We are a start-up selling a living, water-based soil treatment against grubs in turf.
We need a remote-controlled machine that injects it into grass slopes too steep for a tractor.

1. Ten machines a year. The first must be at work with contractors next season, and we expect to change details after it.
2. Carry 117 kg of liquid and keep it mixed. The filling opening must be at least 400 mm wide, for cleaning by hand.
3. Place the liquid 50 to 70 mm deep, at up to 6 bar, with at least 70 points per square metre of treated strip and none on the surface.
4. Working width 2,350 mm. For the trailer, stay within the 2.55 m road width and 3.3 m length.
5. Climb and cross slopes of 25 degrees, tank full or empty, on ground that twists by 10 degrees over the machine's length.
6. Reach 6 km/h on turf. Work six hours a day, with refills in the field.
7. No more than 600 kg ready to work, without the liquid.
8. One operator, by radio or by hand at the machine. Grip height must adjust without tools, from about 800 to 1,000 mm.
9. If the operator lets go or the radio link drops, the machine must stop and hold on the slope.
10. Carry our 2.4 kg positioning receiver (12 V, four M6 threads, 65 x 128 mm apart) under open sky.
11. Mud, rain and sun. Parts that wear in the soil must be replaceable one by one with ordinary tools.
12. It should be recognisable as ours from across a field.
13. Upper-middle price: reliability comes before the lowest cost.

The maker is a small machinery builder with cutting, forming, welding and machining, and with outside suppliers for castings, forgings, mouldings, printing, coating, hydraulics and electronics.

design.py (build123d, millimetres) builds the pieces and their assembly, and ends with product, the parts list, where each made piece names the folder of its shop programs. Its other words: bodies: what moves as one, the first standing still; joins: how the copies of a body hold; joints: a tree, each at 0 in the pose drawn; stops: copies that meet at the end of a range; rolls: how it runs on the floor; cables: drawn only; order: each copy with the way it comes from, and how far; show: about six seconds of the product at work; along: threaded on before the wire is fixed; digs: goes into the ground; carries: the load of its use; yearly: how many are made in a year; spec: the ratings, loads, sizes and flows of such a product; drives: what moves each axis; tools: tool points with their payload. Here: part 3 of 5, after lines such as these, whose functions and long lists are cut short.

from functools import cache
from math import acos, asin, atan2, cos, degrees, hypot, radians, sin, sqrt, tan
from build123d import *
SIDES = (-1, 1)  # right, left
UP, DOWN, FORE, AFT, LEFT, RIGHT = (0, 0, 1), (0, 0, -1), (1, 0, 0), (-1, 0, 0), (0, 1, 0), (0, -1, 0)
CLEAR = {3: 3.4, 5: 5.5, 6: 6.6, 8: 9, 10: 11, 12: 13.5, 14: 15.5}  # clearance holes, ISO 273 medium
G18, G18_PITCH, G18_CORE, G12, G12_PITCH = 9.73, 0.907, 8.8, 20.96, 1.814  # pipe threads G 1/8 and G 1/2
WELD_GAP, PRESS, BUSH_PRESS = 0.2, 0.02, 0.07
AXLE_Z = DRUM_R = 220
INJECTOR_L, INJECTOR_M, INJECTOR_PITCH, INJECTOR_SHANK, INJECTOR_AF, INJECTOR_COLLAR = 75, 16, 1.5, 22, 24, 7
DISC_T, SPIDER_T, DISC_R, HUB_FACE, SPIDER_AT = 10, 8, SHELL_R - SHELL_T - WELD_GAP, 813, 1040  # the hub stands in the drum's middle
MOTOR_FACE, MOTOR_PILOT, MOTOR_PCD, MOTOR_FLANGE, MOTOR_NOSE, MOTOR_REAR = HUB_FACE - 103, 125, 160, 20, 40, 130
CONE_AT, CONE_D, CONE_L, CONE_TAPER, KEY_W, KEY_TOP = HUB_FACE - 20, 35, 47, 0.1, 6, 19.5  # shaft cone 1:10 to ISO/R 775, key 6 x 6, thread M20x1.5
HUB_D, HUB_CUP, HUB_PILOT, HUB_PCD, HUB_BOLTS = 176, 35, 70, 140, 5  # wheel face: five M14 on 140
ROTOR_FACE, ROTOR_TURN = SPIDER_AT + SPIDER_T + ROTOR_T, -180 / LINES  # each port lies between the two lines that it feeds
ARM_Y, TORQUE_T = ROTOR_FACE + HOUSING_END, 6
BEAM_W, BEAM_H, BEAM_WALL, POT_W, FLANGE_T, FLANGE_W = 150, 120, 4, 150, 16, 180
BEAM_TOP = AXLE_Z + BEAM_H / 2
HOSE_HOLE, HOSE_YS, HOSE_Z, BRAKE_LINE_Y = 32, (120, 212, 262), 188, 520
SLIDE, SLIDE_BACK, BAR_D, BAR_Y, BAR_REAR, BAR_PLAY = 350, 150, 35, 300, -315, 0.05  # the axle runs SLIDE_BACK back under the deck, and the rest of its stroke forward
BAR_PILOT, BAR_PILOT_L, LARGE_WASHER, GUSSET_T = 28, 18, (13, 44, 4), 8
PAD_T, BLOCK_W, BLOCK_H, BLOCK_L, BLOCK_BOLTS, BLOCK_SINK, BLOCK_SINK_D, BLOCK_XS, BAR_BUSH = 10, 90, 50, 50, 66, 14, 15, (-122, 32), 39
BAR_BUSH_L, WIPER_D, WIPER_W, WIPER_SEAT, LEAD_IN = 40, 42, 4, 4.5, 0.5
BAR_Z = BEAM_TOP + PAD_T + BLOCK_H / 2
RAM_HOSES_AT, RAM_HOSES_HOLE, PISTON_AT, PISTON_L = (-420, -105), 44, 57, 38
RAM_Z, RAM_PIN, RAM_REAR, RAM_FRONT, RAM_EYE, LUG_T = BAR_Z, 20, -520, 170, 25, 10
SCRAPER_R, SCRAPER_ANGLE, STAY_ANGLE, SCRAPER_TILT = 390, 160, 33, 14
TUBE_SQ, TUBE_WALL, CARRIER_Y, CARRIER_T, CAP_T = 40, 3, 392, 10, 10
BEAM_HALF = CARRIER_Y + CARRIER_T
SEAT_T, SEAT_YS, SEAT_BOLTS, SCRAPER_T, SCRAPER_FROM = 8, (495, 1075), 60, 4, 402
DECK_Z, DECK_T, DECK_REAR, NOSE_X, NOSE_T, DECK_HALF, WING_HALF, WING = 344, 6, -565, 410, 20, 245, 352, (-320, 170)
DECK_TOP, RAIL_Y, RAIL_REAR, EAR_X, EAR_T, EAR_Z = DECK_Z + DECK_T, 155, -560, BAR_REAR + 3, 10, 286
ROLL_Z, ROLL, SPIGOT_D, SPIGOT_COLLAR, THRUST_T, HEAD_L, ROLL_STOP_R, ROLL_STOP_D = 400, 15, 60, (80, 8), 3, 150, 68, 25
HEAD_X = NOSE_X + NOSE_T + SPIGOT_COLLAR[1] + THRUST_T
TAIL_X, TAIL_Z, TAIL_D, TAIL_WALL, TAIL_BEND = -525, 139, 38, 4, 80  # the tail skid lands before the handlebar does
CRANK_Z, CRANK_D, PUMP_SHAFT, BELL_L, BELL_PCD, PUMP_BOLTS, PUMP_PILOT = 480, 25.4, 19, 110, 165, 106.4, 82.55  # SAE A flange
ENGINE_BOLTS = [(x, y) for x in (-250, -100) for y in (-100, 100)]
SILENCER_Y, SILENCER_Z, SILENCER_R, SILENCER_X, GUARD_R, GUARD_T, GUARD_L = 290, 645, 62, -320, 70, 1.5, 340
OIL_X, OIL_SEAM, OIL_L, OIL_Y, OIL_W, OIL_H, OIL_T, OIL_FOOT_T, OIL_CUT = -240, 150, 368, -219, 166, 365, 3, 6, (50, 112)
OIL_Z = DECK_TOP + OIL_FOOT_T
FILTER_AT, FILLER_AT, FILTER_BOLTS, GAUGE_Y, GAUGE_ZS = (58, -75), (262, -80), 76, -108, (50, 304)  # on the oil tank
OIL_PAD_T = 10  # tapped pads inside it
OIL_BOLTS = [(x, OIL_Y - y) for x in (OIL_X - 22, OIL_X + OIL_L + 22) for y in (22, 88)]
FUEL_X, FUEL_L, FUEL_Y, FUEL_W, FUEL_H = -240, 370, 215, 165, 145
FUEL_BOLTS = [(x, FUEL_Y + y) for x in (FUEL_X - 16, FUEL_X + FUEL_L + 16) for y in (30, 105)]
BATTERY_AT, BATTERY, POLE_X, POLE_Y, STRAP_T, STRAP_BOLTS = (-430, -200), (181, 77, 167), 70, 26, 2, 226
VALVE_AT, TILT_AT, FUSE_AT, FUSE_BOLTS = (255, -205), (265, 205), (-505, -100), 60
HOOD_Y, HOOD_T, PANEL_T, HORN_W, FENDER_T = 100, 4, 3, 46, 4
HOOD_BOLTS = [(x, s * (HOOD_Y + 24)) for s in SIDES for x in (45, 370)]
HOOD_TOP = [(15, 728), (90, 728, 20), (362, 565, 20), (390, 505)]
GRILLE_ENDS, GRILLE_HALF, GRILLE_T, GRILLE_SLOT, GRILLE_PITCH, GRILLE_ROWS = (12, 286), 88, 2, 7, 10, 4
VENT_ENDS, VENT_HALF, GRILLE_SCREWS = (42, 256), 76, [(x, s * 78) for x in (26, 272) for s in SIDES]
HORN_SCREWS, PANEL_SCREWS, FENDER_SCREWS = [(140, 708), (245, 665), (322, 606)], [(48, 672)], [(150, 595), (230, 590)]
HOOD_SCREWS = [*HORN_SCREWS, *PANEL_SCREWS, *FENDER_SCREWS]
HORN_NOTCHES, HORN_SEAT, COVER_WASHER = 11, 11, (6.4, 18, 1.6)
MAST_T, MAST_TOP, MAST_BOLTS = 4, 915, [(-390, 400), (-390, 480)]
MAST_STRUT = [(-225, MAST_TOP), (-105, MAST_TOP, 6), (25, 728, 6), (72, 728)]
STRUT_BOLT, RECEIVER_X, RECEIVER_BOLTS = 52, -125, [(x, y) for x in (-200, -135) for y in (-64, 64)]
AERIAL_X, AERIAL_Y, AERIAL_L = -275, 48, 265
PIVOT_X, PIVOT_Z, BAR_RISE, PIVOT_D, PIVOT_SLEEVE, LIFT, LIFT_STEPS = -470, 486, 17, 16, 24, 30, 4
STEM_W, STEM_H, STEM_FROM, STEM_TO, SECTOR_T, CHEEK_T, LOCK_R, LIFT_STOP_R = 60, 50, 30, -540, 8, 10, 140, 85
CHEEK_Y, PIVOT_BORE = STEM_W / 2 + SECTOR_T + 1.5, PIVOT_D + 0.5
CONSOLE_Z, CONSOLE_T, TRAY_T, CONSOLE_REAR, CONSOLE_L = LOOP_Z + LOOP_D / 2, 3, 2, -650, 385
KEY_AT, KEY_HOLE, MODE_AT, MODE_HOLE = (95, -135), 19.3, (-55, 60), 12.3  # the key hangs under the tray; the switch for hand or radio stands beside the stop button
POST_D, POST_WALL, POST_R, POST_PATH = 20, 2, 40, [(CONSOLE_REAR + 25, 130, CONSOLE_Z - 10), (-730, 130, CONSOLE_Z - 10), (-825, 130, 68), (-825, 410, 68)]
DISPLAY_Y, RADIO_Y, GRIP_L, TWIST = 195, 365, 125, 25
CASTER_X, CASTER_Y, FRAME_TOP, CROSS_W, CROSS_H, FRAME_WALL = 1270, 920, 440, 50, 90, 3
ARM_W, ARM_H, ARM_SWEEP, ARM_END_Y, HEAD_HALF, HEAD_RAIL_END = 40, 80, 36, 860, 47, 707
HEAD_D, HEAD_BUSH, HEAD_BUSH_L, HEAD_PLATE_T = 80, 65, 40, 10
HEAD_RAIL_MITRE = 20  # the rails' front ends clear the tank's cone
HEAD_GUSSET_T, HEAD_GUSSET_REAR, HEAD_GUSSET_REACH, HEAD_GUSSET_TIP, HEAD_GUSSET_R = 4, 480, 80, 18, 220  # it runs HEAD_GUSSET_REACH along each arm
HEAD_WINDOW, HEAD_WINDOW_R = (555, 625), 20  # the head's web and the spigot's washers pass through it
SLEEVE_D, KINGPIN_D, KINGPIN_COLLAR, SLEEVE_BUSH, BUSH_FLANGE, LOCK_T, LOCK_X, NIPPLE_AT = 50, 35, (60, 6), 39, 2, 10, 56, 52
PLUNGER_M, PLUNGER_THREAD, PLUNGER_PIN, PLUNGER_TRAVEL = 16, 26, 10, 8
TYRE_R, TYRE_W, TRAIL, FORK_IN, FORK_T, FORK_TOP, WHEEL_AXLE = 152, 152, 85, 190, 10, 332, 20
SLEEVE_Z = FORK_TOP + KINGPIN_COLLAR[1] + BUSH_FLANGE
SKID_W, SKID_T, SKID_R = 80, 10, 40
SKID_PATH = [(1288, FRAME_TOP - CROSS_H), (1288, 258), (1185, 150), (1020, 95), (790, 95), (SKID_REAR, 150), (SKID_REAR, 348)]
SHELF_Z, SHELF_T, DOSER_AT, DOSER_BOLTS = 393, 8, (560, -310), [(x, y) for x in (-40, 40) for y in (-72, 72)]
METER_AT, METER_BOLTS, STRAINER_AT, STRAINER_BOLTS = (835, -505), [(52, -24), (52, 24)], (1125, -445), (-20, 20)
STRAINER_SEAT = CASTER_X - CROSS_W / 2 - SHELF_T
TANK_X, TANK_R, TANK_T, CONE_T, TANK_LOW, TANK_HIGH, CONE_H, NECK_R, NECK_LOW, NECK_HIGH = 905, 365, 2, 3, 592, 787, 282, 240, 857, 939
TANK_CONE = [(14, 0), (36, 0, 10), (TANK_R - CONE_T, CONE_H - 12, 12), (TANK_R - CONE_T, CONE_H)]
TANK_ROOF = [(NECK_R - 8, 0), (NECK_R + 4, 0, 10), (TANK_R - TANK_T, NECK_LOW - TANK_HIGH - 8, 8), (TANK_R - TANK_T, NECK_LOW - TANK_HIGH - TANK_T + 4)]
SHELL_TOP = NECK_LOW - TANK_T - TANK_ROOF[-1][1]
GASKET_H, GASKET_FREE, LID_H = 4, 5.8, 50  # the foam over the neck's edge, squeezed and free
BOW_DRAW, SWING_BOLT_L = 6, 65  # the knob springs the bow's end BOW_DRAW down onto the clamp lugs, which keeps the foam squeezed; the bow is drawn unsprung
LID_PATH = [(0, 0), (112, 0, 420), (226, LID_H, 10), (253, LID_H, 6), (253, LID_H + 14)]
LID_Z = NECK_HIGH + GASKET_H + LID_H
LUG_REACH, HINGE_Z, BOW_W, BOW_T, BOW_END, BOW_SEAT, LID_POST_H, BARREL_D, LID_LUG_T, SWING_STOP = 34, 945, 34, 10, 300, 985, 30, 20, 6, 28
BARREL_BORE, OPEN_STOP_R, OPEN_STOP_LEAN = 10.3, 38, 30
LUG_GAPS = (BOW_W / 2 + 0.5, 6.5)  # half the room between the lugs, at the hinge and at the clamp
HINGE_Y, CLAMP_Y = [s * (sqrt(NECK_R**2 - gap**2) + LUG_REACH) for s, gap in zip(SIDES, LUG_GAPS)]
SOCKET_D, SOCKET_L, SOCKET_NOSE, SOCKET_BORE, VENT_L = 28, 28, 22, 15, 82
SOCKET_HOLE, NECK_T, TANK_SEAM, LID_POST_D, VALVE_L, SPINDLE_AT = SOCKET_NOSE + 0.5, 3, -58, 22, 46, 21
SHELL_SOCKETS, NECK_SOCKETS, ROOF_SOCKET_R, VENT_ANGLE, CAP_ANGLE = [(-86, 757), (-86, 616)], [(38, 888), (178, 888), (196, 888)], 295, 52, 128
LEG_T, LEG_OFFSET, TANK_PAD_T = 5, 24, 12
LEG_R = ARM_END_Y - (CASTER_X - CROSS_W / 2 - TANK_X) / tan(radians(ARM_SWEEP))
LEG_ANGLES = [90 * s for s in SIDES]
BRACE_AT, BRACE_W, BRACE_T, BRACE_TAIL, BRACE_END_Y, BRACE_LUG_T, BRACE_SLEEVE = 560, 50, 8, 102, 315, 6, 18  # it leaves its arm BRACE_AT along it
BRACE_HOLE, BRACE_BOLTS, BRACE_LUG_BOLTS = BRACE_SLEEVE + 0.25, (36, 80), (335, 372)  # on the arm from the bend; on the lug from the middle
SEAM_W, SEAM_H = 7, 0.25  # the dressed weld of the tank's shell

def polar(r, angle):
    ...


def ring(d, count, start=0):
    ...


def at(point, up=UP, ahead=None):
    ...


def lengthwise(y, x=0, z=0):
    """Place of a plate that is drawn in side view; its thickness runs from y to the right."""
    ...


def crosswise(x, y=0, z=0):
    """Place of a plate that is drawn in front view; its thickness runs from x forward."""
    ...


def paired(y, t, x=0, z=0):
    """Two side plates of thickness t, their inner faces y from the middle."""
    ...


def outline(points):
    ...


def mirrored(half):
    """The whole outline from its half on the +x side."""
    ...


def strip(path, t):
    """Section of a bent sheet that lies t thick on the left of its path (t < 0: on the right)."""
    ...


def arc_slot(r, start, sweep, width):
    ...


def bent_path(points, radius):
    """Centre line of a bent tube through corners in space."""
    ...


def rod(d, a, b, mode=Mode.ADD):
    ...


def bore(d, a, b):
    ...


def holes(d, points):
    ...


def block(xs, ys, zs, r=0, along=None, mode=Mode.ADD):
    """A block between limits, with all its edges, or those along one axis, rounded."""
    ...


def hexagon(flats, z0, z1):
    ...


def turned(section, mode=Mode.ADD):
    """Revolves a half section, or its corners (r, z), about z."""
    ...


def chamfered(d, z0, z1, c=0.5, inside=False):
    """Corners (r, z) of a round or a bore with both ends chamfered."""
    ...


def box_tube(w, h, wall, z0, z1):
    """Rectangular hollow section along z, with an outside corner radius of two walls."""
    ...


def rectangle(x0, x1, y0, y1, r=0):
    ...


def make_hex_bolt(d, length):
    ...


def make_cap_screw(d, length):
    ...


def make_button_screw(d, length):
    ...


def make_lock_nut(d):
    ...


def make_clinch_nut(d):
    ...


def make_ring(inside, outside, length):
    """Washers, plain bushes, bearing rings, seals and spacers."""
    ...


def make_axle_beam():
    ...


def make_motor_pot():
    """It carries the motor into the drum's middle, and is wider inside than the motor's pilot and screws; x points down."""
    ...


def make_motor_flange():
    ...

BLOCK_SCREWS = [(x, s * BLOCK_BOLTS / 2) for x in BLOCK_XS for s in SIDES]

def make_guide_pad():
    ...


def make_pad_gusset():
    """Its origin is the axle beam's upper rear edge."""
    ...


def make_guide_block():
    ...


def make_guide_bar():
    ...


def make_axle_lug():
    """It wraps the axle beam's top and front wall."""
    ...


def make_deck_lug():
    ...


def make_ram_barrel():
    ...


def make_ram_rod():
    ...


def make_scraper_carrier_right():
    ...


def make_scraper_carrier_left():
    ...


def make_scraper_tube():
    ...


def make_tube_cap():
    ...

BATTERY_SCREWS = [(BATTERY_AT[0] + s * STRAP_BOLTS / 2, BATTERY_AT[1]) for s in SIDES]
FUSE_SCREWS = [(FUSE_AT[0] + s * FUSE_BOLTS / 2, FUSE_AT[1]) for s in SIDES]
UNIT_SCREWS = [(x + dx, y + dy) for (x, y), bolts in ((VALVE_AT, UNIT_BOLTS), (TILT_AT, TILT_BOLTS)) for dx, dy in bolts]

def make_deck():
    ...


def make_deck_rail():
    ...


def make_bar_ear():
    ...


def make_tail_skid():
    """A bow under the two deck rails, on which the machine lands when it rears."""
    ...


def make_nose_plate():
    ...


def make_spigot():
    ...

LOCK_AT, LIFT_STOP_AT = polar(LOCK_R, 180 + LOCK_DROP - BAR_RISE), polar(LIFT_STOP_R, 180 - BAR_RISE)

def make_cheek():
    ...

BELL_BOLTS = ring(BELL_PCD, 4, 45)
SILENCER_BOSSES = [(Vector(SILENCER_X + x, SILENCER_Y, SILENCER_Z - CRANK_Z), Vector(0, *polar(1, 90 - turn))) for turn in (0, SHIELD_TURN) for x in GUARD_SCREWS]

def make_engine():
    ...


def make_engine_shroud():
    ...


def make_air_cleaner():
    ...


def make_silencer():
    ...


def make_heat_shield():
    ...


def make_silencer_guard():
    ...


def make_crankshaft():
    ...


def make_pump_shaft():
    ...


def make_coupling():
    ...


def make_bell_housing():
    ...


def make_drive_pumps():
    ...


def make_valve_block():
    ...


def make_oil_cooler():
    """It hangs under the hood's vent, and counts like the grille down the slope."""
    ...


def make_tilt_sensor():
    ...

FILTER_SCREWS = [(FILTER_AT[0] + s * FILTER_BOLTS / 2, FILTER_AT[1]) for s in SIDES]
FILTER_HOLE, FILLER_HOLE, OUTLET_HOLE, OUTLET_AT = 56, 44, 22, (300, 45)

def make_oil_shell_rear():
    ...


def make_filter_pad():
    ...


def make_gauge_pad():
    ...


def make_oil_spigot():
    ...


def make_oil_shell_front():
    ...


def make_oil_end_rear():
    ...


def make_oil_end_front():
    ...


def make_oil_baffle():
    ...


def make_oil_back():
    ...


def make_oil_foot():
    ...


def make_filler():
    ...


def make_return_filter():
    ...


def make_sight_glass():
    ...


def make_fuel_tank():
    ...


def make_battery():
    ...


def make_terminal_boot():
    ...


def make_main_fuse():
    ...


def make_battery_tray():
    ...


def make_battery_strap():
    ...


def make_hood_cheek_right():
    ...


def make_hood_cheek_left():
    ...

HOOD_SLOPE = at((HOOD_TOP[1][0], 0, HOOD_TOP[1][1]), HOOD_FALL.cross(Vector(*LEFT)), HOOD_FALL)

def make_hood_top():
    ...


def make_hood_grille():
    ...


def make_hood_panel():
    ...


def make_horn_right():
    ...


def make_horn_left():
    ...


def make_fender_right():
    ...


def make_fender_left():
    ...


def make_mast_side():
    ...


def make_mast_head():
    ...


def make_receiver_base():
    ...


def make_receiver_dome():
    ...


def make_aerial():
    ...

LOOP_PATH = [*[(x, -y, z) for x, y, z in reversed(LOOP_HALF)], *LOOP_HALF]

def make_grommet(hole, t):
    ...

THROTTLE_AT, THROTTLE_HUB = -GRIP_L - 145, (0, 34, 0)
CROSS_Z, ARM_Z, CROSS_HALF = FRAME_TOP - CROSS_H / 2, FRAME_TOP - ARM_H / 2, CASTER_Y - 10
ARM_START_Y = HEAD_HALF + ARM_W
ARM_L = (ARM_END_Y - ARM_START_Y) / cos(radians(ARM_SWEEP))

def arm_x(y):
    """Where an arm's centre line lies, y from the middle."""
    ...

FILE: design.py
@cache
def make_frame_arm():
    with BuildPart() as arm:
        box_tube(ARM_W, ARM_H, FRAME_WALL, -ARM_W, ARM_L + 2 * ARM_W)
        split(bisect_by=Plane((0, 0, 0), z_dir=(-sin(radians(ARM_SWEEP)), 0, cos(radians(ARM_SWEEP)))), keep=Keep.TOP)
        split(bisect_by=Plane((0, 0, ARM_L), z_dir=(cos(radians(ARM_SWEEP)), 0, sin(radians(ARM_SWEEP)))), keep=Keep.BOTTOM)
        for z in BRACE_BOLTS:
            bore(BRACE_HOLE, (-ARM_W, 0, BRACE_AT + z), (ARM_W, 0, BRACE_AT + z))
    return arm.part


ARMS = [at((arm_x(ARM_START_Y), s * ARM_START_Y, ARM_Z), (*polar(1, s * (90 - ARM_SWEEP)), 0), (*polar(1, -s * ARM_SWEEP), 0)) for s in SIDES]  # z along the arm, x toward the tank
BRACE_X, BRACE_Y, _ = (ARMS[1] * Pos(ARM_W / 2, 0, BRACE_AT)).position


@cache
def make_brace_sleeve():
    with BuildPart() as sleeve:
        turned([(5, 0), *chamfered(BRACE_SLEEVE, 0, ARM_W), (5, ARM_W)])
    return sleeve.part


@cache
def make_tank_brace():
    """Its origin lies in the machine's middle, in the plane of its rear face."""
    along, out = Vector(*polar(1, 90 - ARM_SWEEP)), Vector(*polar(2 * BRACE_T, -ARM_SWEEP))
    bend = Vector(0, BRACE_Y)
    with BuildPart() as brace:
        extrude(strip([(0, BRACE_END_Y), (0, BRACE_Y, 2 * BRACE_T), tuple(bend + along * BRACE_TAIL)[:2]], -BRACE_T), BRACE_W / 2, both=True)
        for reach in BRACE_BOLTS:
            bore(CLEAR[10], bend + along * reach - out, bend + along * reach + out)
        for y in BRACE_LUG_BOLTS:
            bore(CLEAR[10], (0, y, 0), (BRACE_T, y, 0))
    return brace.part


HEAD_RAIL_L, HEAD_RAIL_Y = HEAD_RAIL_END - HEAD_X - HEAD_PLATE_T, HEAD_HALF + ARM_W / 2
HEAD_GUSSETS = [at((0, 0, ARM_Z + s * ARM_H / 2), (0, 0, s), (0, -s, 0)) for s in SIDES]  # under and over the frame; y forward


@cache
def make_head_rail():
    with BuildPart() as rail:
        box_tube(ARM_W, ARM_H, FRAME_WALL, 0, HEAD_RAIL_L + ARM_W)
        split(bisect_by=Plane((0, 0, HEAD_RAIL_L), z_dir=(-sin(radians(HEAD_RAIL_MITRE)), 0, cos(radians(HEAD_RAIL_MITRE)))), keep=Keep.BOTTOM)
    return rail.part


@cache
def make_head_gusset():
    """It ties the two arms to each other and to the rails; its front edge follows the tank's cone."""
    inner, outer = [HEAD_RAIL_Y + s * HEAD_GUSSET_TIP / 2 for s in SIDES]
    tips = [(ARMS[1] * Pos(s * HEAD_GUSSET_TIP / 2, 0, HEAD_GUSSET_REACH)).position for s in SIDES]
    half = [*[(tip.Y, tip.X, 5) for tip in reversed(tips)], (outer, HEAD_GUSSET_REAR, 5)]
    throat = arm_x(0) + HEAD_GUSSET_TIP / 2 / cos(radians(ARM_SWEEP))
    with BuildPart() as gusset:
        extrude(outline([*mirrored(half), (0, throat, HEAD_GUSSET_R)]), HEAD_GUSSET_T)
        extrude(rectangle(-inner, inner, *HEAD_WINDOW, HEAD_WINDOW_R), HEAD_GUSSET_T, mode=Mode.SUBTRACT)
    return gusset.part


def make_head_plate():
    with BuildPart() as plate:
        extrude(outline(mirrored([(ARM_START_Y + 6, -56, 10), (ARM_START_Y + 6, 48, 10), (34, ROLL_STOP_R + 24, 20)])), HEAD_PLATE_T)
        Hole(HEAD_D / 2 + WELD_GAP)
        extrude(arc_slot(ROLL_STOP_R, 90 - ROLL, 2 * ROLL, ROLL_STOP_D + 0.3), HEAD_PLATE_T, dir=UP, mode=Mode.SUBTRACT)
    return plate.part


def make_head_web():
    with BuildPart() as web:
        extrude(rectangle(-HEAD_HALF, HEAD_HALF, -90, 52, 5), HEAD_PLATE_T)
        Hole(HEAD_D / 2 + WELD_GAP)
    return web.part


def make_head_tube():
    with BuildPart() as tube:
        turned([*chamfered(HEAD_D, 0, HEAD_L), *reversed(chamfered(HEAD_BUSH, 0, HEAD_L, 1, inside=True))])
    return tube.part


SLEEVE_L = FRAME_TOP + 4 - SLEEVE_Z


@cache
def make_caster_sleeve():
    with BuildPart() as sleeve:
        turned([*chamfered(SLEEVE_D, 0, SLEEVE_L), *reversed(chamfered(SLEEVE_BUSH, 0, SLEEVE_L, 1, inside=True))])
        bore(6, (0, 0, NIPPLE_AT), (SLEEVE_D, 0, NIPPLE_AT))
    return sleeve.part


@cache
def make_lock_plate():
    with BuildPart() as plate:
        extrude(outline([(-42, -62, 8), (62, -62, 45), (104, 0, 60), (62, 62, 45), (-42, 62, 8)]), LOCK_T)
        Hole(SLEEVE_D / 2 + WELD_GAP)
        holes(PLUNGER_M, [(LOCK_X, 0)])
    return plate.part


@cache
def make_fork():
    half, drop = FORK_IN / 2, TYRE_R - FORK_TOP
    rear, front, tongue, knee, shoulder, radius = -58, 44, LOCK_X + 14, -FORK_T - 27, 16, 12
    side = [(half - shoulder, -FORK_T, radius), (half, -FORK_T - shoulder, radius), (half, drop - 40)]  # each shoulder in two bends
    with BuildPart() as fork:
        extrude(Plane.YZ * strip([*[(-p[0], *p[1:]) for p in reversed(side)], *side], FORK_T), 130, both=True)
        extrude(Plane.XZ * outline([(rear, 1), (rear, knee), (-TRAIL - 32, drop - 20, 20), (-TRAIL + 16, drop - 20, 20), (front, knee), (front, 1)]), FORK_IN, both=True, mode=Mode.INTERSECT)
        extrude(outline([(front, -36), (tongue, -14, 10), (tongue, 14, 10), (front, 36)]), -FORK_T)
        Hole(KINGPIN_D / 2 + WELD_GAP)
        holes(PLUNGER_PIN + 0.5, [(LOCK_X, 0)])
        bore(WHEEL_AXLE + 0.5, (-TRAIL, -FORK_IN, drop), (-TRAIL, FORK_IN, drop))
    return fork.part


KINGPIN_L, KINGPIN_TAP = SLEEVE_L + 2 * BUSH_FLANGE + 0.4, 28
KINGPIN_TOP = [(KINGPIN_D / 2 - 1, KINGPIN_L), (KINGPIN_D / 2 - 0.12, KINGPIN_L - 2), (KINGPIN_D / 2 - 0.12, 0)]  # its play outlasts the swelling of the bushes
KINGPIN_END = -KINGPIN_COLLAR[1] - FORK_T - 6  # welded round this end, and round the collar on the fork's top
KINGPIN_FOOT = [(KINGPIN_D / 2 - 1, KINGPIN_END), (KINGPIN_D / 2, KINGPIN_END + 1), (KINGPIN_D / 2, -KINGPIN_COLLAR[1]), (KINGPIN_COLLAR[0] / 2, -KINGPIN_COLLAR[1]), (KINGPIN_COLLAR[0] / 2, 0)]


@cache
def make_kingpin():
    with BuildPart() as pin:
        turned([(0, KINGPIN_L), *KINGPIN_TOP, *reversed(KINGPIN_FOOT), (0, KINGPIN_END)])
        bore(12, (0, 0, KINGPIN_L), (0, 0, KINGPIN_L - KINGPIN_TAP))
    return pin.part


RIM_SEAT, RIM_HALF = 78, 62


@cache
def make_tyre():
    half = [(RIM_SEAT, RIM_HALF - 4), (RIM_SEAT + 9, RIM_HALF - 4), (RIM_SEAT + 12, RIM_HALF + 6), (116, TYRE_W / 2 + 3, 45), (TYRE_R - 7, TYRE_W / 2 - 12, 22), (TYRE_R, 25, 150)]
    with BuildPart() as tyre:
        turned([*half, *[(p[0], -p[1], *p[2:]) for p in reversed(half)]])
        for z in (-50, -30, -10, 10, 30, 50):  # grooves between the ribs
            turned(rectangle(TYRE_R - 6 - abs(z) / 12, TYRE_R + 1, z - 2.5, z + 2.5), Mode.SUBTRACT)
    return tyre.part


@cache
def make_wheel_rim():
    half = [(14.1, 45), (26, 45), (26, 22), (52, 18, 10), (RIM_SEAT - 6, 34, 8), (RIM_SEAT - 4, RIM_HALF), (RIM_SEAT + 8, RIM_HALF), (RIM_SEAT + 8, RIM_HALF - 4), (RIM_SEAT, RIM_HALF - 4)]
    with BuildPart() as rim:
        turned([*half, *[(p[0], -p[1], *p[2:]) for p in reversed(half)]])
    return rim.part


@cache
def make_wheel_spacer():
    half = [(WHEEL_AXLE / 2, FORK_IN / 2), (17, FORK_IN / 2), (17, 45.3), (14, 45.3)]
    with BuildPart() as spacer:
        turned([*half, *[(r, -z) for r, z in reversed(half)]])
    return spacer.part


def make_skid():
    path = bent_path([(x, 0, z) for x, z in SKID_PATH], SKID_R)
    with BuildPart() as skid:
        sweep(Pos(SKID_PATH[0][0], 0, SKID_PATH[0][1]) * rectangle(-SKID_T / 2, SKID_T / 2, -SKID_W / 2, SKID_W / 2), path)
    return skid.part


def arm_face(y):
    """The rear face of the right arm, in plan."""
    return arm_x(y) - ARM_W / 2 / cos(radians(ARM_SWEEP)), y


def make_pump_shelf():
    x, y = DOSER_AT
    with BuildPart() as shelf:
        extrude(outline([(x - 58, -ARM_START_Y), arm_face(-ARM_START_Y), arm_face(-215), (x + 62, y - 90, 15), (x - 58, y - 90, 15)]), SHELF_T)
        holes(8, [(x + dx, y + dy) for dx, dy in DOSER_BOLTS])
    return shelf.part


def make_meter_shelf():
    x, y = METER_AT
    with BuildPart() as shelf:
        extrude(outline([(x + 40, y + 38, 6), arm_face(y + 38), arm_face(y - 38), (x + 40, y - 38, 6)]), SHELF_T)
        holes(6, [(x + dx, y + dy) for dx, dy in METER_BOLTS])
    return shelf.part


@cache
def make_tank_pad():
    with BuildPart() as pad:
        rod(28, (0, 0, 0), (0, 0, TANK_PAD_T))
        Hole(5)
    return pad.part


# ---------------------------------------------------------------- liquid side


def make_doser_case():
    with BuildPart() as case:
        block((-52, 52), (-84, 84), (0, 8), 10, Axis.Z)
        block((-42, 42), (-44, 44), (8, 132), 10)
        rod(98, (0, -58, 80), (0, 58, 80))  # diaphragm heads
        for y in (-60, 60):
            for x, z in ring(74, 4, 45):
                rod(12, (x, y - 4, 80 + z), (x, y + 4, 80 + z))
        rod(92, (42, 0, 80), (62, 0, 80))
        holes(CLEAR[8], DOSER_BOLTS)
    return case.part


def make_doser_motor():
    with BuildPart() as motor:
        rod(86, (62, 0, 80), (150, 0, 80))
        block((68, 118), (-28, 28), (100, 132), 4)
        for y in (-14, 14):
            rod(20, (92, y, 132), (92, y, 170))
        rod(40, (150, 0, 80), (162, 0, 80))
        rod(16, (162, 0, 80), (176, 0, 80))
    return motor.part


KNOB_FOOT, KNOB_ROOT, DIAL_AT = (-66, 14, 132), (-128, 14, 200), (-76, 26, 215)


def make_doser_manifold():
    with BuildPart() as manifold:
        block((-78, -42), (-48, 36), (40, 150), 8)
        rod(42, (-72, -32, 140), (-72, -32, 200))
        rod(34, (-72, -32, 188), (-40, -32, 188))  # suction inlet
        rod(50, (-72, -32, 152), (-72, -32, 164))  # its union nut
        rod(30, (-72, -40, 135), (-122, -52, 148))
        with Locations((-140, -56, 152)):
            Sphere(34)  # pulsation damper
        rod(30, KNOB_FOOT, KNOB_ROOT)
        rod(12, (-56, 26, 140), Vector(DIAL_AT) - Vector(0, 0, 15))
        add(make_pressure_gauge(), mode=Mode.SUBTRACT)
        add(make_doser_case(), mode=Mode.SUBTRACT)
    return manifold.part


def make_regulator_knob():
    with BuildPart() as knob:
        turned([(0, 0), (21, 0), (24, 6), (21, 52, 8), (0, 52)])
        for a in range(0, 360, 36):  # flutes
            bore(7, (*polar(25, a), -1), (*polar(22, a), 53))
    return knob.part


@cache
def make_pressure_gauge():
    x, y, z = DIAL_AT
    with BuildPart() as gauge:
        rod(44, (x, y - 12, z), (x, y + 12, z))
        bore(37, (x, y - 12, z), (x, y - 10, z))  # glass
    return gauge.part


def make_strainer():
    reach = STRAINER_SEAT - STRAINER_AT[0]
    with BuildPart() as strainer:
        turned([(0, -135), (36, -135, 14), (44, -50), (56, -50), (56, -22), (48, -22), (48, 14, 10), (22, 22), (22, 42), (0, 42)])
        rod(34, (0, 0, -8), (0, 76, -8))
        rod(54, (0, 0, 28), (0, 0, 40))  # union nut
        block((30, reach), (-9, 9), (-14, 10))  # its bracket
        block((reach - 6, reach), (-32, 32), (-14, 14))
        for y in STRAINER_BOLTS:
            bore(CLEAR[6], (reach - 10, y, 0), (reach, y, 0))
    return strainer.part


def make_dosing_valve():
    with BuildPart() as valve:
        block((-28, 64), (-34, 34), (0, 6), 5, Axis.Z)
        block((-26, 26), (-28, 28), (6, 82), 6)
        for z in (28, 64):
            rod(26, (-44, 0, z), (48, 0, z))  # inlet and bypass in front, an outlet to each drum behind
        holes(CLEAR[6], METER_BOLTS)
    return valve.part


def make_valve_actuator():
    with BuildPart() as actuator:
        block((-32, 28), (-30, 30), (-128, 0), 14, Axis.Z)
    return actuator.part

# ---------------------------------------------------------------- tank, about its own axis

ROOF_SLOPE = (TANK_ROOF[2][1] - TANK_ROOF[1][1]) / (TANK_ROOF[2][0] - TANK_ROOF[1][0])
CONE_SLOPE = (TANK_CONE[2][1] - TANK_CONE[1][1]) / (TANK_CONE[2][0] - TANK_CONE[1][0])
CONE_Z, ROOF_Z = TANK_LOW - CONE_H, NECK_LOW - TANK_T
ROOF = Pos(0, 0, ROOF_Z) * Rot(180, 0, 0)


def wall_seat(r, angle, z):
    return at((*polar(r, angle), z), (*polar(1, angle), 0), UP)


def roof_seat(angle):
    normal = Vector(*polar(ROOF_SLOPE, angle), 1).normalized()
    return at(Vector(*polar(ROOF_SOCKET_R, angle), ROOF_Z - ROOF_SLOPE * (ROOF_SOCKET_R - TANK_ROOF[1][0])) + normal * TANK_T, normal, (*polar(1, angle + 90), 0))


def socket_holes(seats):
    with Locations(*seats):
        Cylinder(SOCKET_HOLE / 2, 16, mode=Mode.SUBTRACT)


def make_tank_shell():
    with BuildPart() as shell:
        turned(rectangle(TANK_R - TANK_T, TANK_R, 0, SHELL_TOP - TANK_LOW))
        revolve(Rot(0, 0, TANK_SEAM - degrees(SEAM_W / 2 / TANK_R)) * (Plane.XZ * rectangle(TANK_R - 1, TANK_R + SEAM_H, 0, SHELL_TOP - TANK_LOW)), Axis.Z, degrees(SEAM_W / TANK_R))
        socket_holes([wall_seat(TANK_R, a, z - TANK_LOW) for a, z in SHELL_SOCKETS])
    return shell.part


def make_tank_neck():
    with BuildPart() as neck:
        turned(rectangle(NECK_R - NECK_T, NECK_R, 0, NECK_HIGH - NECK_LOW))
        socket_holes([wall_seat(NECK_R, a, z - NECK_LOW) for a, z in NECK_SOCKETS])
    return neck.part


def make_tank_cone():
    with BuildPart() as cone:
        turned(strip([(SOCKET_HOLE / 2, 0), *TANK_CONE[1:]], -CONE_T))
    return cone.part


def make_tank_roof():
    with BuildPart() as roof:
        turned(strip(TANK_ROOF, -TANK_T))
        socket_holes([ROOF.inverse() * roof_seat(a) for a in (VENT_ANGLE, CAP_ANGLE)])
    return roof.part


def socket_outside(length):
    return [(SOCKET_NOSE / 2, -3), (SOCKET_NOSE / 2, 0), (SOCKET_D / 2, 0), (SOCKET_D / 2, length - 1), (SOCKET_D / 2 - 1, length)]


SOCKET_TAP = 17


def socket(length):
    turned([(SOCKET_BORE / 2, -3), *socket_outside(length), (SOCKET_BORE / 2, length)])
    bore(G12, (0, 0, length), (0, 0, length - SOCKET_TAP))


@cache
def make_tank_socket():
    with BuildPart() as boss:
        socket(SOCKET_L)
    return boss.part


@cache
def make_stand_pipe():
    with BuildPart() as boss:
        socket(VENT_L)
    return boss.part


@cache
def make_socket_plug():
    with BuildPart() as plug:
        rod(G12, (0, 0, -11), (0, 0, 0))
        hexagon(24, 0, 8)
    return plug.part


@cache
def make_hose_tail():
    with BuildPart() as tail:
        turned([(0, -11), (G12 / 2, -11), (G12 / 2, 0), (8, 0), (8, 24), (0, 24)])
        hexagon(24, 0, 7)
        Hole(5.5)
    return tail.part


def make_breather():
    with BuildPart() as cap:
        turned([(0, -11), (G12 / 2, -11), (G12 / 2, 0), (34, 0), (34, 18), (40, 18), (40, 30, 4), (0, 34)])
    return cap.part


@cache
def make_ball_valve():
    with BuildPart() as valve:
        turned([(0, -11), (G12 / 2, -11), (G12 / 2, 0), (13, 0), (16, 12), (16, 30), (13, 34), (0, 34)])
        hexagon(26, 34, VALVE_L)
        rod(12, (0, 0, SPINDLE_AT), (0, -35.9, SPINDLE_AT))
        rod(6, (0, 0, SPINDLE_AT), (0, -42, SPINDLE_AT))
        rod(12, (0, -41.1, SPINDLE_AT), (0, -46, SPINDLE_AT))
        Hole(6.5)
        bore(G12, (0, 0, VALVE_L), (0, 0, VALVE_L - 12))
    return valve.part


@cache
def make_valve_lever():
    with BuildPart() as lever:
        extrude(Plane.YZ * strip([(-36, 10), (-36, 40, 6), (-46, 54, 6), (-46, 112)], 5), 8, both=True)
        bore(6.1, (0, -30, SPINDLE_AT), (0, -42, SPINDLE_AT))
    return lever.part


def cone_outside(z):
    """Radius of the lower cone's outer face at height z."""
    return TANK_CONE[1][0] + (z - CONE_Z) / CONE_SLOPE + CONE_T * hypot(1, CONE_SLOPE) / CONE_SLOPE


@cache
def make_tank_leg():
    """Its origin is its bolt, with x pointing away from the tank."""
    base = FRAME_TOP + TANK_PAD_T
    edge = lambda z: (sqrt(cone_outside(z) ** 2 - (LEG_OFFSET - LEG_T) ** 2) + 0.1 - LEG_R, z - base)
    low, high = edge(490), edge(570)
    with BuildPart() as leg:
        extrude(Plane.YZ * strip([(-18, 0), (LEG_OFFSET, 0, 12), (LEG_OFFSET, 140)], LEG_T), 150, both=True)
        extrude(Plane.XZ * outline([(-24, -1), (22, -1), (22, 22), (high[0] + 20, high[1] - 6, 8), high, low, (low[0] + 8, 28), (-24, 22)]), 60, both=True, mode=Mode.INTERSECT)
        Hole(CLEAR[10] / 2)
    return leg.part


@cache
def make_brace_lug():
    """Drawn in front view, from the machine's middle."""
    edge = lambda z: (sqrt(cone_outside(z) ** 2 - (BRACE_X - BRACE_LUG_T - TANK_X) ** 2) + 0.6, z)
    outer, low = BRACE_LUG_BOLTS[1] + 20, ARM_Z - BRACE_W / 2
    with BuildPart() as lug:
        extrude(outline([(outer, low, 8), (outer, low + BRACE_W, 20), edge(560), edge(495), (BRACE_END_Y - 4, low, 8)]), BRACE_LUG_T)
        holes(CLEAR[10], [(y, ARM_Z) for y in BRACE_LUG_BOLTS])
    return lug.part


def make_lid():
    with BuildPart() as lid:
        turned(strip(LID_PATH, -TANK_T))
    return lid.part


def make_lid_post():
    with BuildPart() as post:
        rod(LID_POST_D, (0, 0, 0), (0, 0, LID_POST_H))
    return post.part


BOW_Z = LID_Z + TANK_T + LID_POST_H
BOW_PATH = [(HINGE_Y - OPEN_STOP_R - 4, HINGE_Z + BARREL_D / 2), (HINGE_Y + 22, HINGE_Z + BARREL_D / 2, 92), (-105, BOW_Z, 330), (125, BOW_Z, 330), (238, BOW_SEAT, 92), (BOW_END, BOW_SEAT)]


def make_lid_bow():
    with BuildPart() as bow:
        extrude(Plane.YZ * strip(BOW_PATH, BOW_T), BOW_W / 2, both=True)
        extrude(rectangle(-5.5, 5.5, CLAMP_Y - 8, BOW_END + 10, 5.4), 1100, mode=Mode.SUBTRACT)
    return bow.part


def make_hinge_barrel():
    with BuildPart() as barrel:
        turned([(BARREL_BORE / 2, -BOW_W / 2), *chamfered(BARREL_D, -BOW_W / 2, BOW_W / 2), (BARREL_BORE / 2, BOW_W / 2)])
    return barrel.part


LID_STOPS = [polar(OPEN_STOP_R, -90 - OPEN_STOP_LEAN), (0, -SWING_STOP)]


def neck_lug(top, r, stop):
    """Its origin is its pin, with x pointing away from the neck."""
    wall, shelf = -LUG_REACH, stop[1] + (12 if stop[0] else 0)
    extrude(outline([(wall, -66), (wall + 22, -66, 8), (15, -42, 14), (15, top, r), (-15, top, r), (-15, shelf, 4), (wall, shelf)]), LID_LUG_T)
    holes(10.5, [(0, 0), stop])


@cache
def make_hinge_lug():
    with BuildPart() as lug:
        neck_lug(15, 14, LID_STOPS[0])
    return lug.part


@cache
def make_clamp_lug():
    with BuildPart() as lug:
        neck_lug(BOW_SEAT - BOW_DRAW - HINGE_Z, 4, LID_STOPS[1])
    return lug.part


def make_lid_gasket():
    inner, legs = NECK_R - NECK_T, -6
    with BuildPart() as gasket:
        turned([(inner - 3, legs), (inner, legs), (inner, 0), (NECK_R, 0), (NECK_R, legs), (NECK_R + 3, legs), (NECK_R + 3, GASKET_FREE, 2), (inner - 3, GASKET_FREE, 2)])
    return gasket.part


def make_swing_bolt():
    with BuildPart() as bolt:
        rod(20, (-6, 0, 0), (6, 0, 0))
        rod(10, (0, 0, 8), (0, 0, SWING_BOLT_L))
        bore(10.2, (-6, 0, 0), (6, 0, 0))
    return bolt.part


def make_star_knob():
    with BuildPart() as knob:
        turned([(0, 0), (11, 0), (11, 16), (31, 24), (31, 38, 5), (0, 40)])
        for x, y in ring(74, 5):
            bore(26, (x, y, 10), (x, y, 42))
        bore(10, (0, 0, 0), (0, 0, 26))
    return knob.part


# ---------------------------------------------------------------- places

HOME = Location()
TIP_R, WHEELBASE, WHEEL_DROP = DRUM_R + INJECTOR_L, CASTER_X - TRAIL, AXLE_Z - TYRE_R
STANCE_PITCH = degrees(asin((TIP_R - TYRE_R) / hypot(WHEELBASE, WHEEL_DROP)) - atan2(WHEEL_DROP, WHEELBASE))  # nose down, with injector tips and tyres on one floor
STANCE = Pos(0, 0, TIP_R) * Rot(0, STANCE_PITCH, 0) * Pos(0, 0, -AXLE_Z)
AXES = [at((0, 0, AXLE_Z), (0, s, 0), DOWN) for s in SIDES]  # z outward, x down
DRUMS = [axis * Rot(0, 0, -s * STANCE_PITCH) for s, axis in zip(SIDES, AXES)]  # a line of injectors stands on the floor
ROTORS, HOUSINGS = [[axis * Pos(0, 0, ROTOR_FACE) * Rot(0, 0, turn) for axis in axes] for axes, turn in ((DRUMS, ROTOR_TURN), (AXES, 0))]
MOTORS = [axis * Pos(0, 0, MOTOR_FACE) for axis in AXES]
HUBS = [axis * Pos(0, 0, CONE_AT) for axis in DRUMS]
SCRAPER, STAY = [Pos(x, 0, AXLE_Z + z) * Rot(0, SCRAPER_TILT, 0) for x, z in (polar(SCRAPER_R, SCRAPER_ANGLE), polar(SCRAPER_R, STAY_ANGLE))]
CROSS_TUBES = [place * at((0, 0, 0), (0, s, 0), FORE) for place, s in ((SCRAPER, -1), (SCRAPER, 1), (STAY, 1))]
SCRAPER_Z = TUBE_SQ / 2 + SEAT_T
BLOCKS = [crosswise(x - BLOCK_L / 2, s * BAR_Y, BAR_Z) for s in SIDES for x in BLOCK_XS]
BEAM_HOLES = [*[at((-BEAM_W / 2, s * y, HOSE_Z), AFT) for s in SIDES for y in HOSE_YS], *[at((0, s * BRAKE_LINE_Y, AXLE_Z + POT_W / 2)) for s in SIDES]]
RAM_GAP = RAM_EYE / 2 + 0.5
RAM_PINS = [(x, RAM_Z) for x in (RAM_FRONT, RAM_REAR)]
ENGINE, OIL = Pos(0, 0, CRANK_Z), Pos(OIL_X, OIL_Y, OIL_Z)
COOLER = HOOD_SLOPE * Pos(0, 0, -HOOD_T)
RECEIVER = Pos(RECEIVER_X, 0, MAST_TOP + MAST_T)
CHEEK_OUT = CHEEK_Y + CHEEK_T
HANDLEBAR = Pos(PIVOT_X, 0, PIVOT_Z) * Rot(0, BAR_RISE, 0)
CONSOLE = HANDLEBAR * Pos(CONSOLE_REAR, 0, CONSOLE_Z + CONSOLE_T)
GRIP_WAYS = [Vector(LOOP_PATH[tip]) - Vector(LOOP_PATH[root]) for tip, root in ((0, 1), (-1, -2))]
GRIPS = [HANDLEBAR * at(LOOP_PATH[tip], way, way.cross(Vector(*DOWN)).cross(way)) for tip, way in zip((0, -1), GRIP_WAYS)]  # z along the grip, x down
THROTTLE, KEY_SEAT = GRIPS[1] * Pos(0, 0, THROTTLE_AT), HANDLEBAR * at((CONSOLE_REAR + KEY_AT[0], KEY_AT[1], -STEM_H / 2 - TRAY_T), DOWN, FORE)
DISPLAY, RADIO = [HANDLEBAR * Pos(POST_PATH[-1][0], y, POST_PATH[-1][2]) for y in (DISPLAY_Y, RADIO_Y)]
BAR_LOCK = at((PIVOT_X + LOCK_AT[0], -CHEEK_OUT, PIVOT_Z + LOCK_AT[1]), RIGHT)
CASTERS = [Pos(CASTER_X, s * CASTER_Y, 0) for s in SIDES]
WHEELS = [caster * lengthwise(0, -TRAIL, TYRE_R) for caster in CASTERS]
CASTER_LOCKS = [caster * Pos(LOCK_X, 0, FORK_TOP + 1 + PLUNGER_THREAD) for caster in CASTERS]
SLEEVES = [caster * Pos(0, 0, SLEEVE_Z) * Rot(0, 0, 90 * s) for s, caster in zip(SIDES, CASTERS)]  # x points outward
BRACE_SEATS = [arm * at((ARM_W / 2, 0, BRACE_AT + z), FORE) for arm in ARMS for z in BRACE_BOLTS]
BRACE_LUG_SEATS = [at((BRACE_X, s * y, ARM_Z), FORE) for s in SIDES for y in BRACE_LUG_BOLTS]
TANK = Pos(TANK_X, 0, 0)
LEGS = [TANK * Rot(0, 0, a) * Pos(LEG_R, 0, FRAME_TOP) for a in LEG_ANGLES]
SOCKETS = [*[TANK * wall_seat(TANK_R, a, z) for a, z in SHELL_SOCKETS], *[TANK * wall_seat(NECK_R, a, z) for a, z in NECK_SOCKETS], TANK * at((0, 0, CONE_Z - CONE_T), DOWN, LEFT)]
STAND_PIPES = [TANK * roof_seat(a) for a in (VENT_ANGLE, CAP_ANGLE)]
MOUTHS, PIPE_MOUTHS = [place * Pos(0, 0, SOCKET_L) for place in SOCKETS], [place * Pos(0, 0, VENT_L) for place in STAND_PIPES]
BALL_VALVES = [PIPE_MOUTHS[0], MOUTHS[-1]]
TAIL_SEATS = [*MOUTHS[3:5], MOUTHS[-1] * Pos(0, 0, VALVE_L)]
LID_LUGS = list(zip(SIDES, (HINGE_Y, CLAMP_Y), LUG_GAPS))
LUG_PLACES = [at((TANK_X + x * (gap + LID_LUG_T / 2) - s * LID_LUG_T / 2, y, HINGE_Z), (s, 0, 0), (0, s, 0)) for s, y, gap in LID_LUGS for x in SIDES]
LID_BOLTS = [(TANK_X, y + s * out, HINGE_Z + z, gap + LID_LUG_T) for (s, y, gap), stop in zip(LID_LUGS, LID_STOPS) for out, z in ((0, 0), stop)]
DOSER, METER, STRAINER = Pos(*DOSER_AT, SHELF_Z + SHELF_T), Pos(*METER_AT, SHELF_Z + SHELF_T), Pos(*STRAINER_AT, CROSS_Z)


def radial(axis, r, angle, z):
    return axis * at((*polar(r, angle), z), (*polar(1, angle), 0), UP)


def seated(places, points, z=0, up=UP):
    """Places of screws on a pattern, for each of the given places."""
    return [place * at((x, y, z), up) for place in places for x, y in points]


def through_hood(points, y):
    return [at((x, s * y, z), (0, s, 0)) for s in SIDES for x, z in points]


HORN_SEATS, PANEL_SEATS, FENDER_SEATS = [through_hood(points, HOOD_Y + PANEL_T + t) for points, t in ((HORN_SCREWS, HORN_SEAT), (PANEL_SCREWS, 0), (FENDER_SCREWS, FENDER_T))]
CLINCH_SEATS = [*[at((x, s * (HOOD_Y - HOOD_T), z), (0, -s, 0)) for s in SIDES for x, z in HOOD_SCREWS], at((STRUT_BOLT, 0, HOOD_TOP[0][1] - HOOD_T), DOWN)]
DRUM_SEATS = seated(DRUMS, ring(HUB_PCD, HUB_BOLTS), HUB_FACE + DISC_T)

if __name__ == "__main__":
    assembly = Compound(children=[
        Pos(0, 0, DECK_Z) * make_deck(),  # Deck-1
        *[crosswise(RAIL_REAR, s * RAIL_Y, DECK_Z - TUBE_SQ / 2) * make_deck_rail() for s in SIDES],  # Deck rail
        *[at((EAR_X + EAR_T * (s < 0), s * BAR_Y, BAR_Z), (s, 0, 0), (0, s, 0)) * make_bar_ear() for s in SIDES],  # Bar ear
        crosswise(NOSE_X) * make_nose_plate(),  # Nose plate-1
        crosswise(HEAD_X - THRUST_T, 0, ROLL_Z) * make_spigot(),  # Spigot-1
        *[place * make_cheek() for place in paired(CHEEK_Y, CHEEK_T, PIVOT_X, PIVOT_Z)],  # Cheek
        *[place * make_axle_lug() for place in paired(RAM_GAP, LUG_T, RAM_FRONT, RAM_Z)],  # Axle lug
        *[place * make_deck_lug() for place in paired(RAM_GAP, LUG_T, RAM_REAR, RAM_Z)],  # Deck lug
        Pos(TAIL_X, 0, 0) * make_tail_skid(),  # Tail skid-1
        Pos(*RAM_HOSES_AT, DECK_TOP) * make_grommet(RAM_HOSES_HOLE, DECK_T),  # Deck grommet-1
        *[crosswise(BAR_REAR, s * BAR_Y, BAR_Z) * make_guide_bar() for s in SIDES],  # Guide bar
        *[crosswise(NOSE_X + NOSE_T, s * BAR_Y, BAR_Z) * make_ring(*LARGE_WASHER) for s in SIDES],  # Bar washer
        *[crosswise(NOSE_X + NOSE_T + LARGE_WASHER[2], s * BAR_Y, BAR_Z) * make_hex_bolt(12, 25) for s in SIDES],  # Bar bolt
        Pos(RAM_REAR, 0, RAM_Z) * make_ram_barrel(),  # Ram barrel-1
        Pos(RAM_FRONT, 0, RAM_Z) * make_ram_rod(),  # Ram rod-1
        *[at((x, RAM_GAP + LUG_T, z), LEFT) * make_hex_bolt(20, 75) for x, z in RAM_PINS],  # Ram bolt
        *[at((x, -RAM_GAP - LUG_T, z), RIGHT) * make_lock_nut(20) for x, z in RAM_PINS],  # Ram nut
        ENGINE * make_engine(),  # Engine-1
        ENGINE * make_engine_shroud(),  # Engine shroud-1
        ENGINE * make_air_cleaner(),  # Air cleaner-1
        ENGINE * make_silencer(),  # Silencer-1
        ENGINE * make_crankshaft(),  # Crankshaft-1
        ENGINE * make_coupling(),  # Coupling-1
        ENGINE * make_pump_shaft(),  # Pump shaft-1
        ENGINE * make_drive_pumps(),  # Drive pumps-1
        ENGINE * crosswise(0) * make_bell_housing(),  # Bell housing-1
        *[place * make_cap_screw(8, 25) for place in seated([ENGINE * crosswise(10)], BELL_BOLTS)],  # Bell screw
        *[ENGINE * crosswise(BELL_L + 14, s * PUMP_BOLTS / 2) * make_cap_screw(10, 30) for s in SIDES],  # Pump screw
        *[place * make_hex_bolt(10, 25) for place in seated([HOME], ENGINE_BOLTS, DECK_Z, DOWN)],  # Engine bolt
        at((SILENCER_X, SILENCER_Y, SILENCER_Z), FORE, UP) * make_silencer_guard(),  # Silencer guard-1
        at((SILENCER_X, SILENCER_Y, SILENCER_Z), FORE, SILENCER_BOSSES[-1][1]) * make_heat_shield(),  # Heat shield-1
        *[ENGINE * at(centre + out * (GUARD_R + GUARD_T), out) * make_button_screw(6, 12) for centre, out in SILENCER_BOSSES],  # Guard screw
        OIL * make_oil_shell_rear(),  # Oil shell rear-1
        OIL * make_oil_shell_front(),  # Oil shell front-1
        OIL * crosswise(0) * make_oil_end_rear(),  # Oil end rear-1
        OIL * crosswise(OIL_L - OIL_T) * make_oil_end_front(),  # Oil end front-1
        OIL * crosswise(OIL_SEAM) * make_oil_baffle(),  # Oil baffle-1
        OIL * lengthwise(0) * make_oil_back(),  # Oil back-1
        OIL * Pos(0, 0, -OIL_FOOT_T) * make_oil_foot(),  # Oil foot-1
        OIL * Pos(*FILTER_AT, OIL_H - OIL_T - OIL_PAD_T) * make_filter_pad(),  # Filter pad-1
        *[OIL * crosswise(OIL_L - OIL_T - OIL_PAD_T, GAUGE_Y, z) * make_gauge_pad() for z in GAUGE_ZS],  # Gauge pad
        OIL * at((OUTLET_AT[0], 0, OUTLET_AT[1]), LEFT) * make_oil_spigot(),  # Oil spigot-1
        OIL * Pos(*FILLER_AT, OIL_H) * make_filler(),  # Filler-1
        OIL * Pos(*FILTER_AT, OIL_H) * make_return_filter(),  # Return filter-1
        *[place * make_cap_screw(5, 20) for place in seated([OIL], FILTER_SCREWS, OIL_H + 7)],  # Filter screw
        OIL * crosswise(OIL_L, GAUGE_Y, GAUGE_ZS[0]) * make_sight_glass(),  # Sight glass-1
        *[OIL * crosswise(OIL_L + 22, GAUGE_Y, z) * make_hex_bolt(10, 35) for z in GAUGE_ZS],  # Banjo bolt
        Pos(FUEL_X, FUEL_Y, DECK_TOP) * make_fuel_tank(),  # Fuel tank-1
        Pos(*BATTERY_AT, DECK_TOP) * make_battery_tray(),  # Battery tray-1
        Pos(*BATTERY_AT, DECK_TOP + STRAP_T) * make_battery(),  # Battery-1
        Pos(*BATTERY_AT, DECK_TOP) * make_battery_strap(),  # Battery strap-1
        *[Pos(BATTERY_AT[0] + s * POLE_X, BATTERY_AT[1] + POLE_Y, DECK_TOP + STRAP_T + BATTERY[2]) * make_terminal_boot() for s in SIDES],  # Terminal boot
        Pos(*FUSE_AT, DECK_TOP) * make_main_fuse(),  # Main fuse-1
        *[place * make_hex_bolt(6, 12) for place in seated([HOME], FUSE_SCREWS, DECK_TOP + 6)],  # Fuse bolt
        Pos(*VALVE_AT, DECK_TOP) * make_valve_block(),  # Valve block-1
        Pos(*TILT_AT, DECK_TOP) * make_tilt_sensor(),  # Tilt sensor-1
        *[place * make_hex_bolt(6, 16) for place in seated([HOME], FUEL_BOLTS + UNIT_SCREWS, DECK_TOP + 8)],  # Unit bolt
        *[place * make_hex_bolt(6, 12) for place in seated([HOME], OIL_BOLTS, OIL_Z)],  # Oil tank bolt
        *[place * make_hex_bolt(6, 10) for place in seated([HOME], BATTERY_SCREWS, DECK_TOP + STRAP_T) + seated([HOME], HOOD_BOLTS, DECK_TOP + HOOD_T)],  # Deck bolt
        HOME * make_hood_cheek_right(),  # Hood cheek right-1
        HOME * make_hood_cheek_left(),  # Hood cheek left-1
        HOME * make_hood_top(),  # Hood top-1
        HOOD_SLOPE * make_hood_grille(),  # Hood grille-1
        COOLER * make_oil_cooler(),  # Oil cooler-1
        *[place * make_button_screw(6, 16) for place in seated([HOOD_SLOPE], GRILLE_SCREWS, GRILLE_T)],  # Grille screw
        *[place * make_clinch_nut(6) for place in CLINCH_SEATS],  # Clinch nut
        *[place * make_hood_panel() for place in paired(HOOD_Y, PANEL_T)],  # Hood panel
        lengthwise(-HOOD_Y - PANEL_T) * make_horn_right(),  # Horn right-1
        lengthwise(HOOD_Y + PANEL_T) * make_horn_left(),  # Horn left-1
        HOME * make_fender_right(),  # Fender right-1
        HOME * make_fender_left(),  # Fender left-1
        *[place * make_ring(*COVER_WASHER) for place in HORN_SEATS],  # Horn washer
        *[place * make_ring(*COVER_WASHER) for place in PANEL_SEATS],  # Panel washer
        *[place * make_ring(*COVER_WASHER) for place in FENDER_SEATS],  # Fender washer
        *[place * Pos(0, 0, COVER_WASHER[2]) * make_button_screw(6, 25) for place in HORN_SEATS],  # Horn screw
        *[place * Pos(0, 0, COVER_WASHER[2]) * make_button_screw(6, 12) for place in PANEL_SEATS],  # Panel screw
        *[place * Pos(0, 0, COVER_WASHER[2]) * make_button_screw(6, 16) for place in FENDER_SEATS],  # Fender screw
        *[place * make_mast_side() for place in paired(CHEEK_OUT, MAST_T)],  # Mast side
        HOME * make_mast_head(),  # Mast head-1
        *[place * make_hex_bolt(8, 12) for place in through_hood(MAST_BOLTS, CHEEK_OUT + MAST_T)],  # Mast bolt
        Pos(STRUT_BOLT, 0, MAST_STRUT[-1][1] + MAST_T) * make_hex_bolt(6, 12),  # Strut bolt-1
        RECEIVER * make_receiver_base(),  # Receiver base-1
        RECEIVER * make_receiver_dome(),  # Receiver dome-1
        *[place * make_hex_bolt(6, 16) for place in seated([HOME], RECEIVER_BOLTS, MAST_TOP, DOWN)],  # Receiver bolt
        *[RECEIVER * Pos(AERIAL_X - RECEIVER_X, s * AERIAL_Y, 108) * make_aerial() for s in SIDES],  # Aerial
        lengthwise(0, 0, AXLE_Z) * make_axle_beam(),  # Axle beam-1
        *[axis * Pos(0, 0, BEAM_HALF) * make_motor_pot() for axis in AXES],  # Motor pot
        *[place * Pos(0, 0, -FLANGE_T) * make_motor_flange() for place in MOTORS],  # Motor flange
        *[Pos(0, s * BAR_Y, BEAM_TOP) * make_guide_pad() for s in SIDES],  # Guide pad
        *[lengthwise(s * BAR_Y + GUSSET_T / 2, -BEAM_W / 2, BEAM_TOP) * make_pad_gusset() for s in SIDES],  # Pad gusset
        *[place * make_grommet(HOSE_HOLE, BEAM_WALL) for place in BEAM_HOLES],  # Beam grommet

        *[place * make_guide_block() for place in BLOCKS],  # Guide block
        *[place * Pos(0, 0, (BLOCK_L - BAR_BUSH_L) / 2) * make_ring(BAR_D + 0.1, BAR_BUSH + BUSH_PRESS, BAR_BUSH_L) for place in BLOCKS],  # Guide bush
        *[place * Pos(0, 0, z) * make_ring(BAR_D, WIPER_D, WIPER_W) for place in BLOCKS for z in (WIPER_SEAT - WIPER_W, BLOCK_L - WIPER_SEAT)],  # Wiper
        *[place * make_cap_screw(8, 45) for place in seated([Pos(0, s * BAR_Y) for s in SIDES], BLOCK_SCREWS, BAR_Z + BLOCK_H / 2 - BLOCK_SINK)],  # Block screw
        lengthwise(-CARRIER_Y, 0, AXLE_Z) * make_scraper_carrier_right(),  # Scraper carrier right-1
        lengthwise(CARRIER_Y + CARRIER_T, 0, AXLE_Z) * make_scraper_carrier_left(),  # Scraper carrier left-1
        *[place * Pos(0, 0, CARRIER_Y + CARRIER_T) * make_scraper_tube() for place in CROSS_TUBES],  # Scraper tube
        *[place * Pos(0, 0, ARM_Y - CAP_T) * make_tube_cap() for place in CROSS_TUBES],  # Tube cap
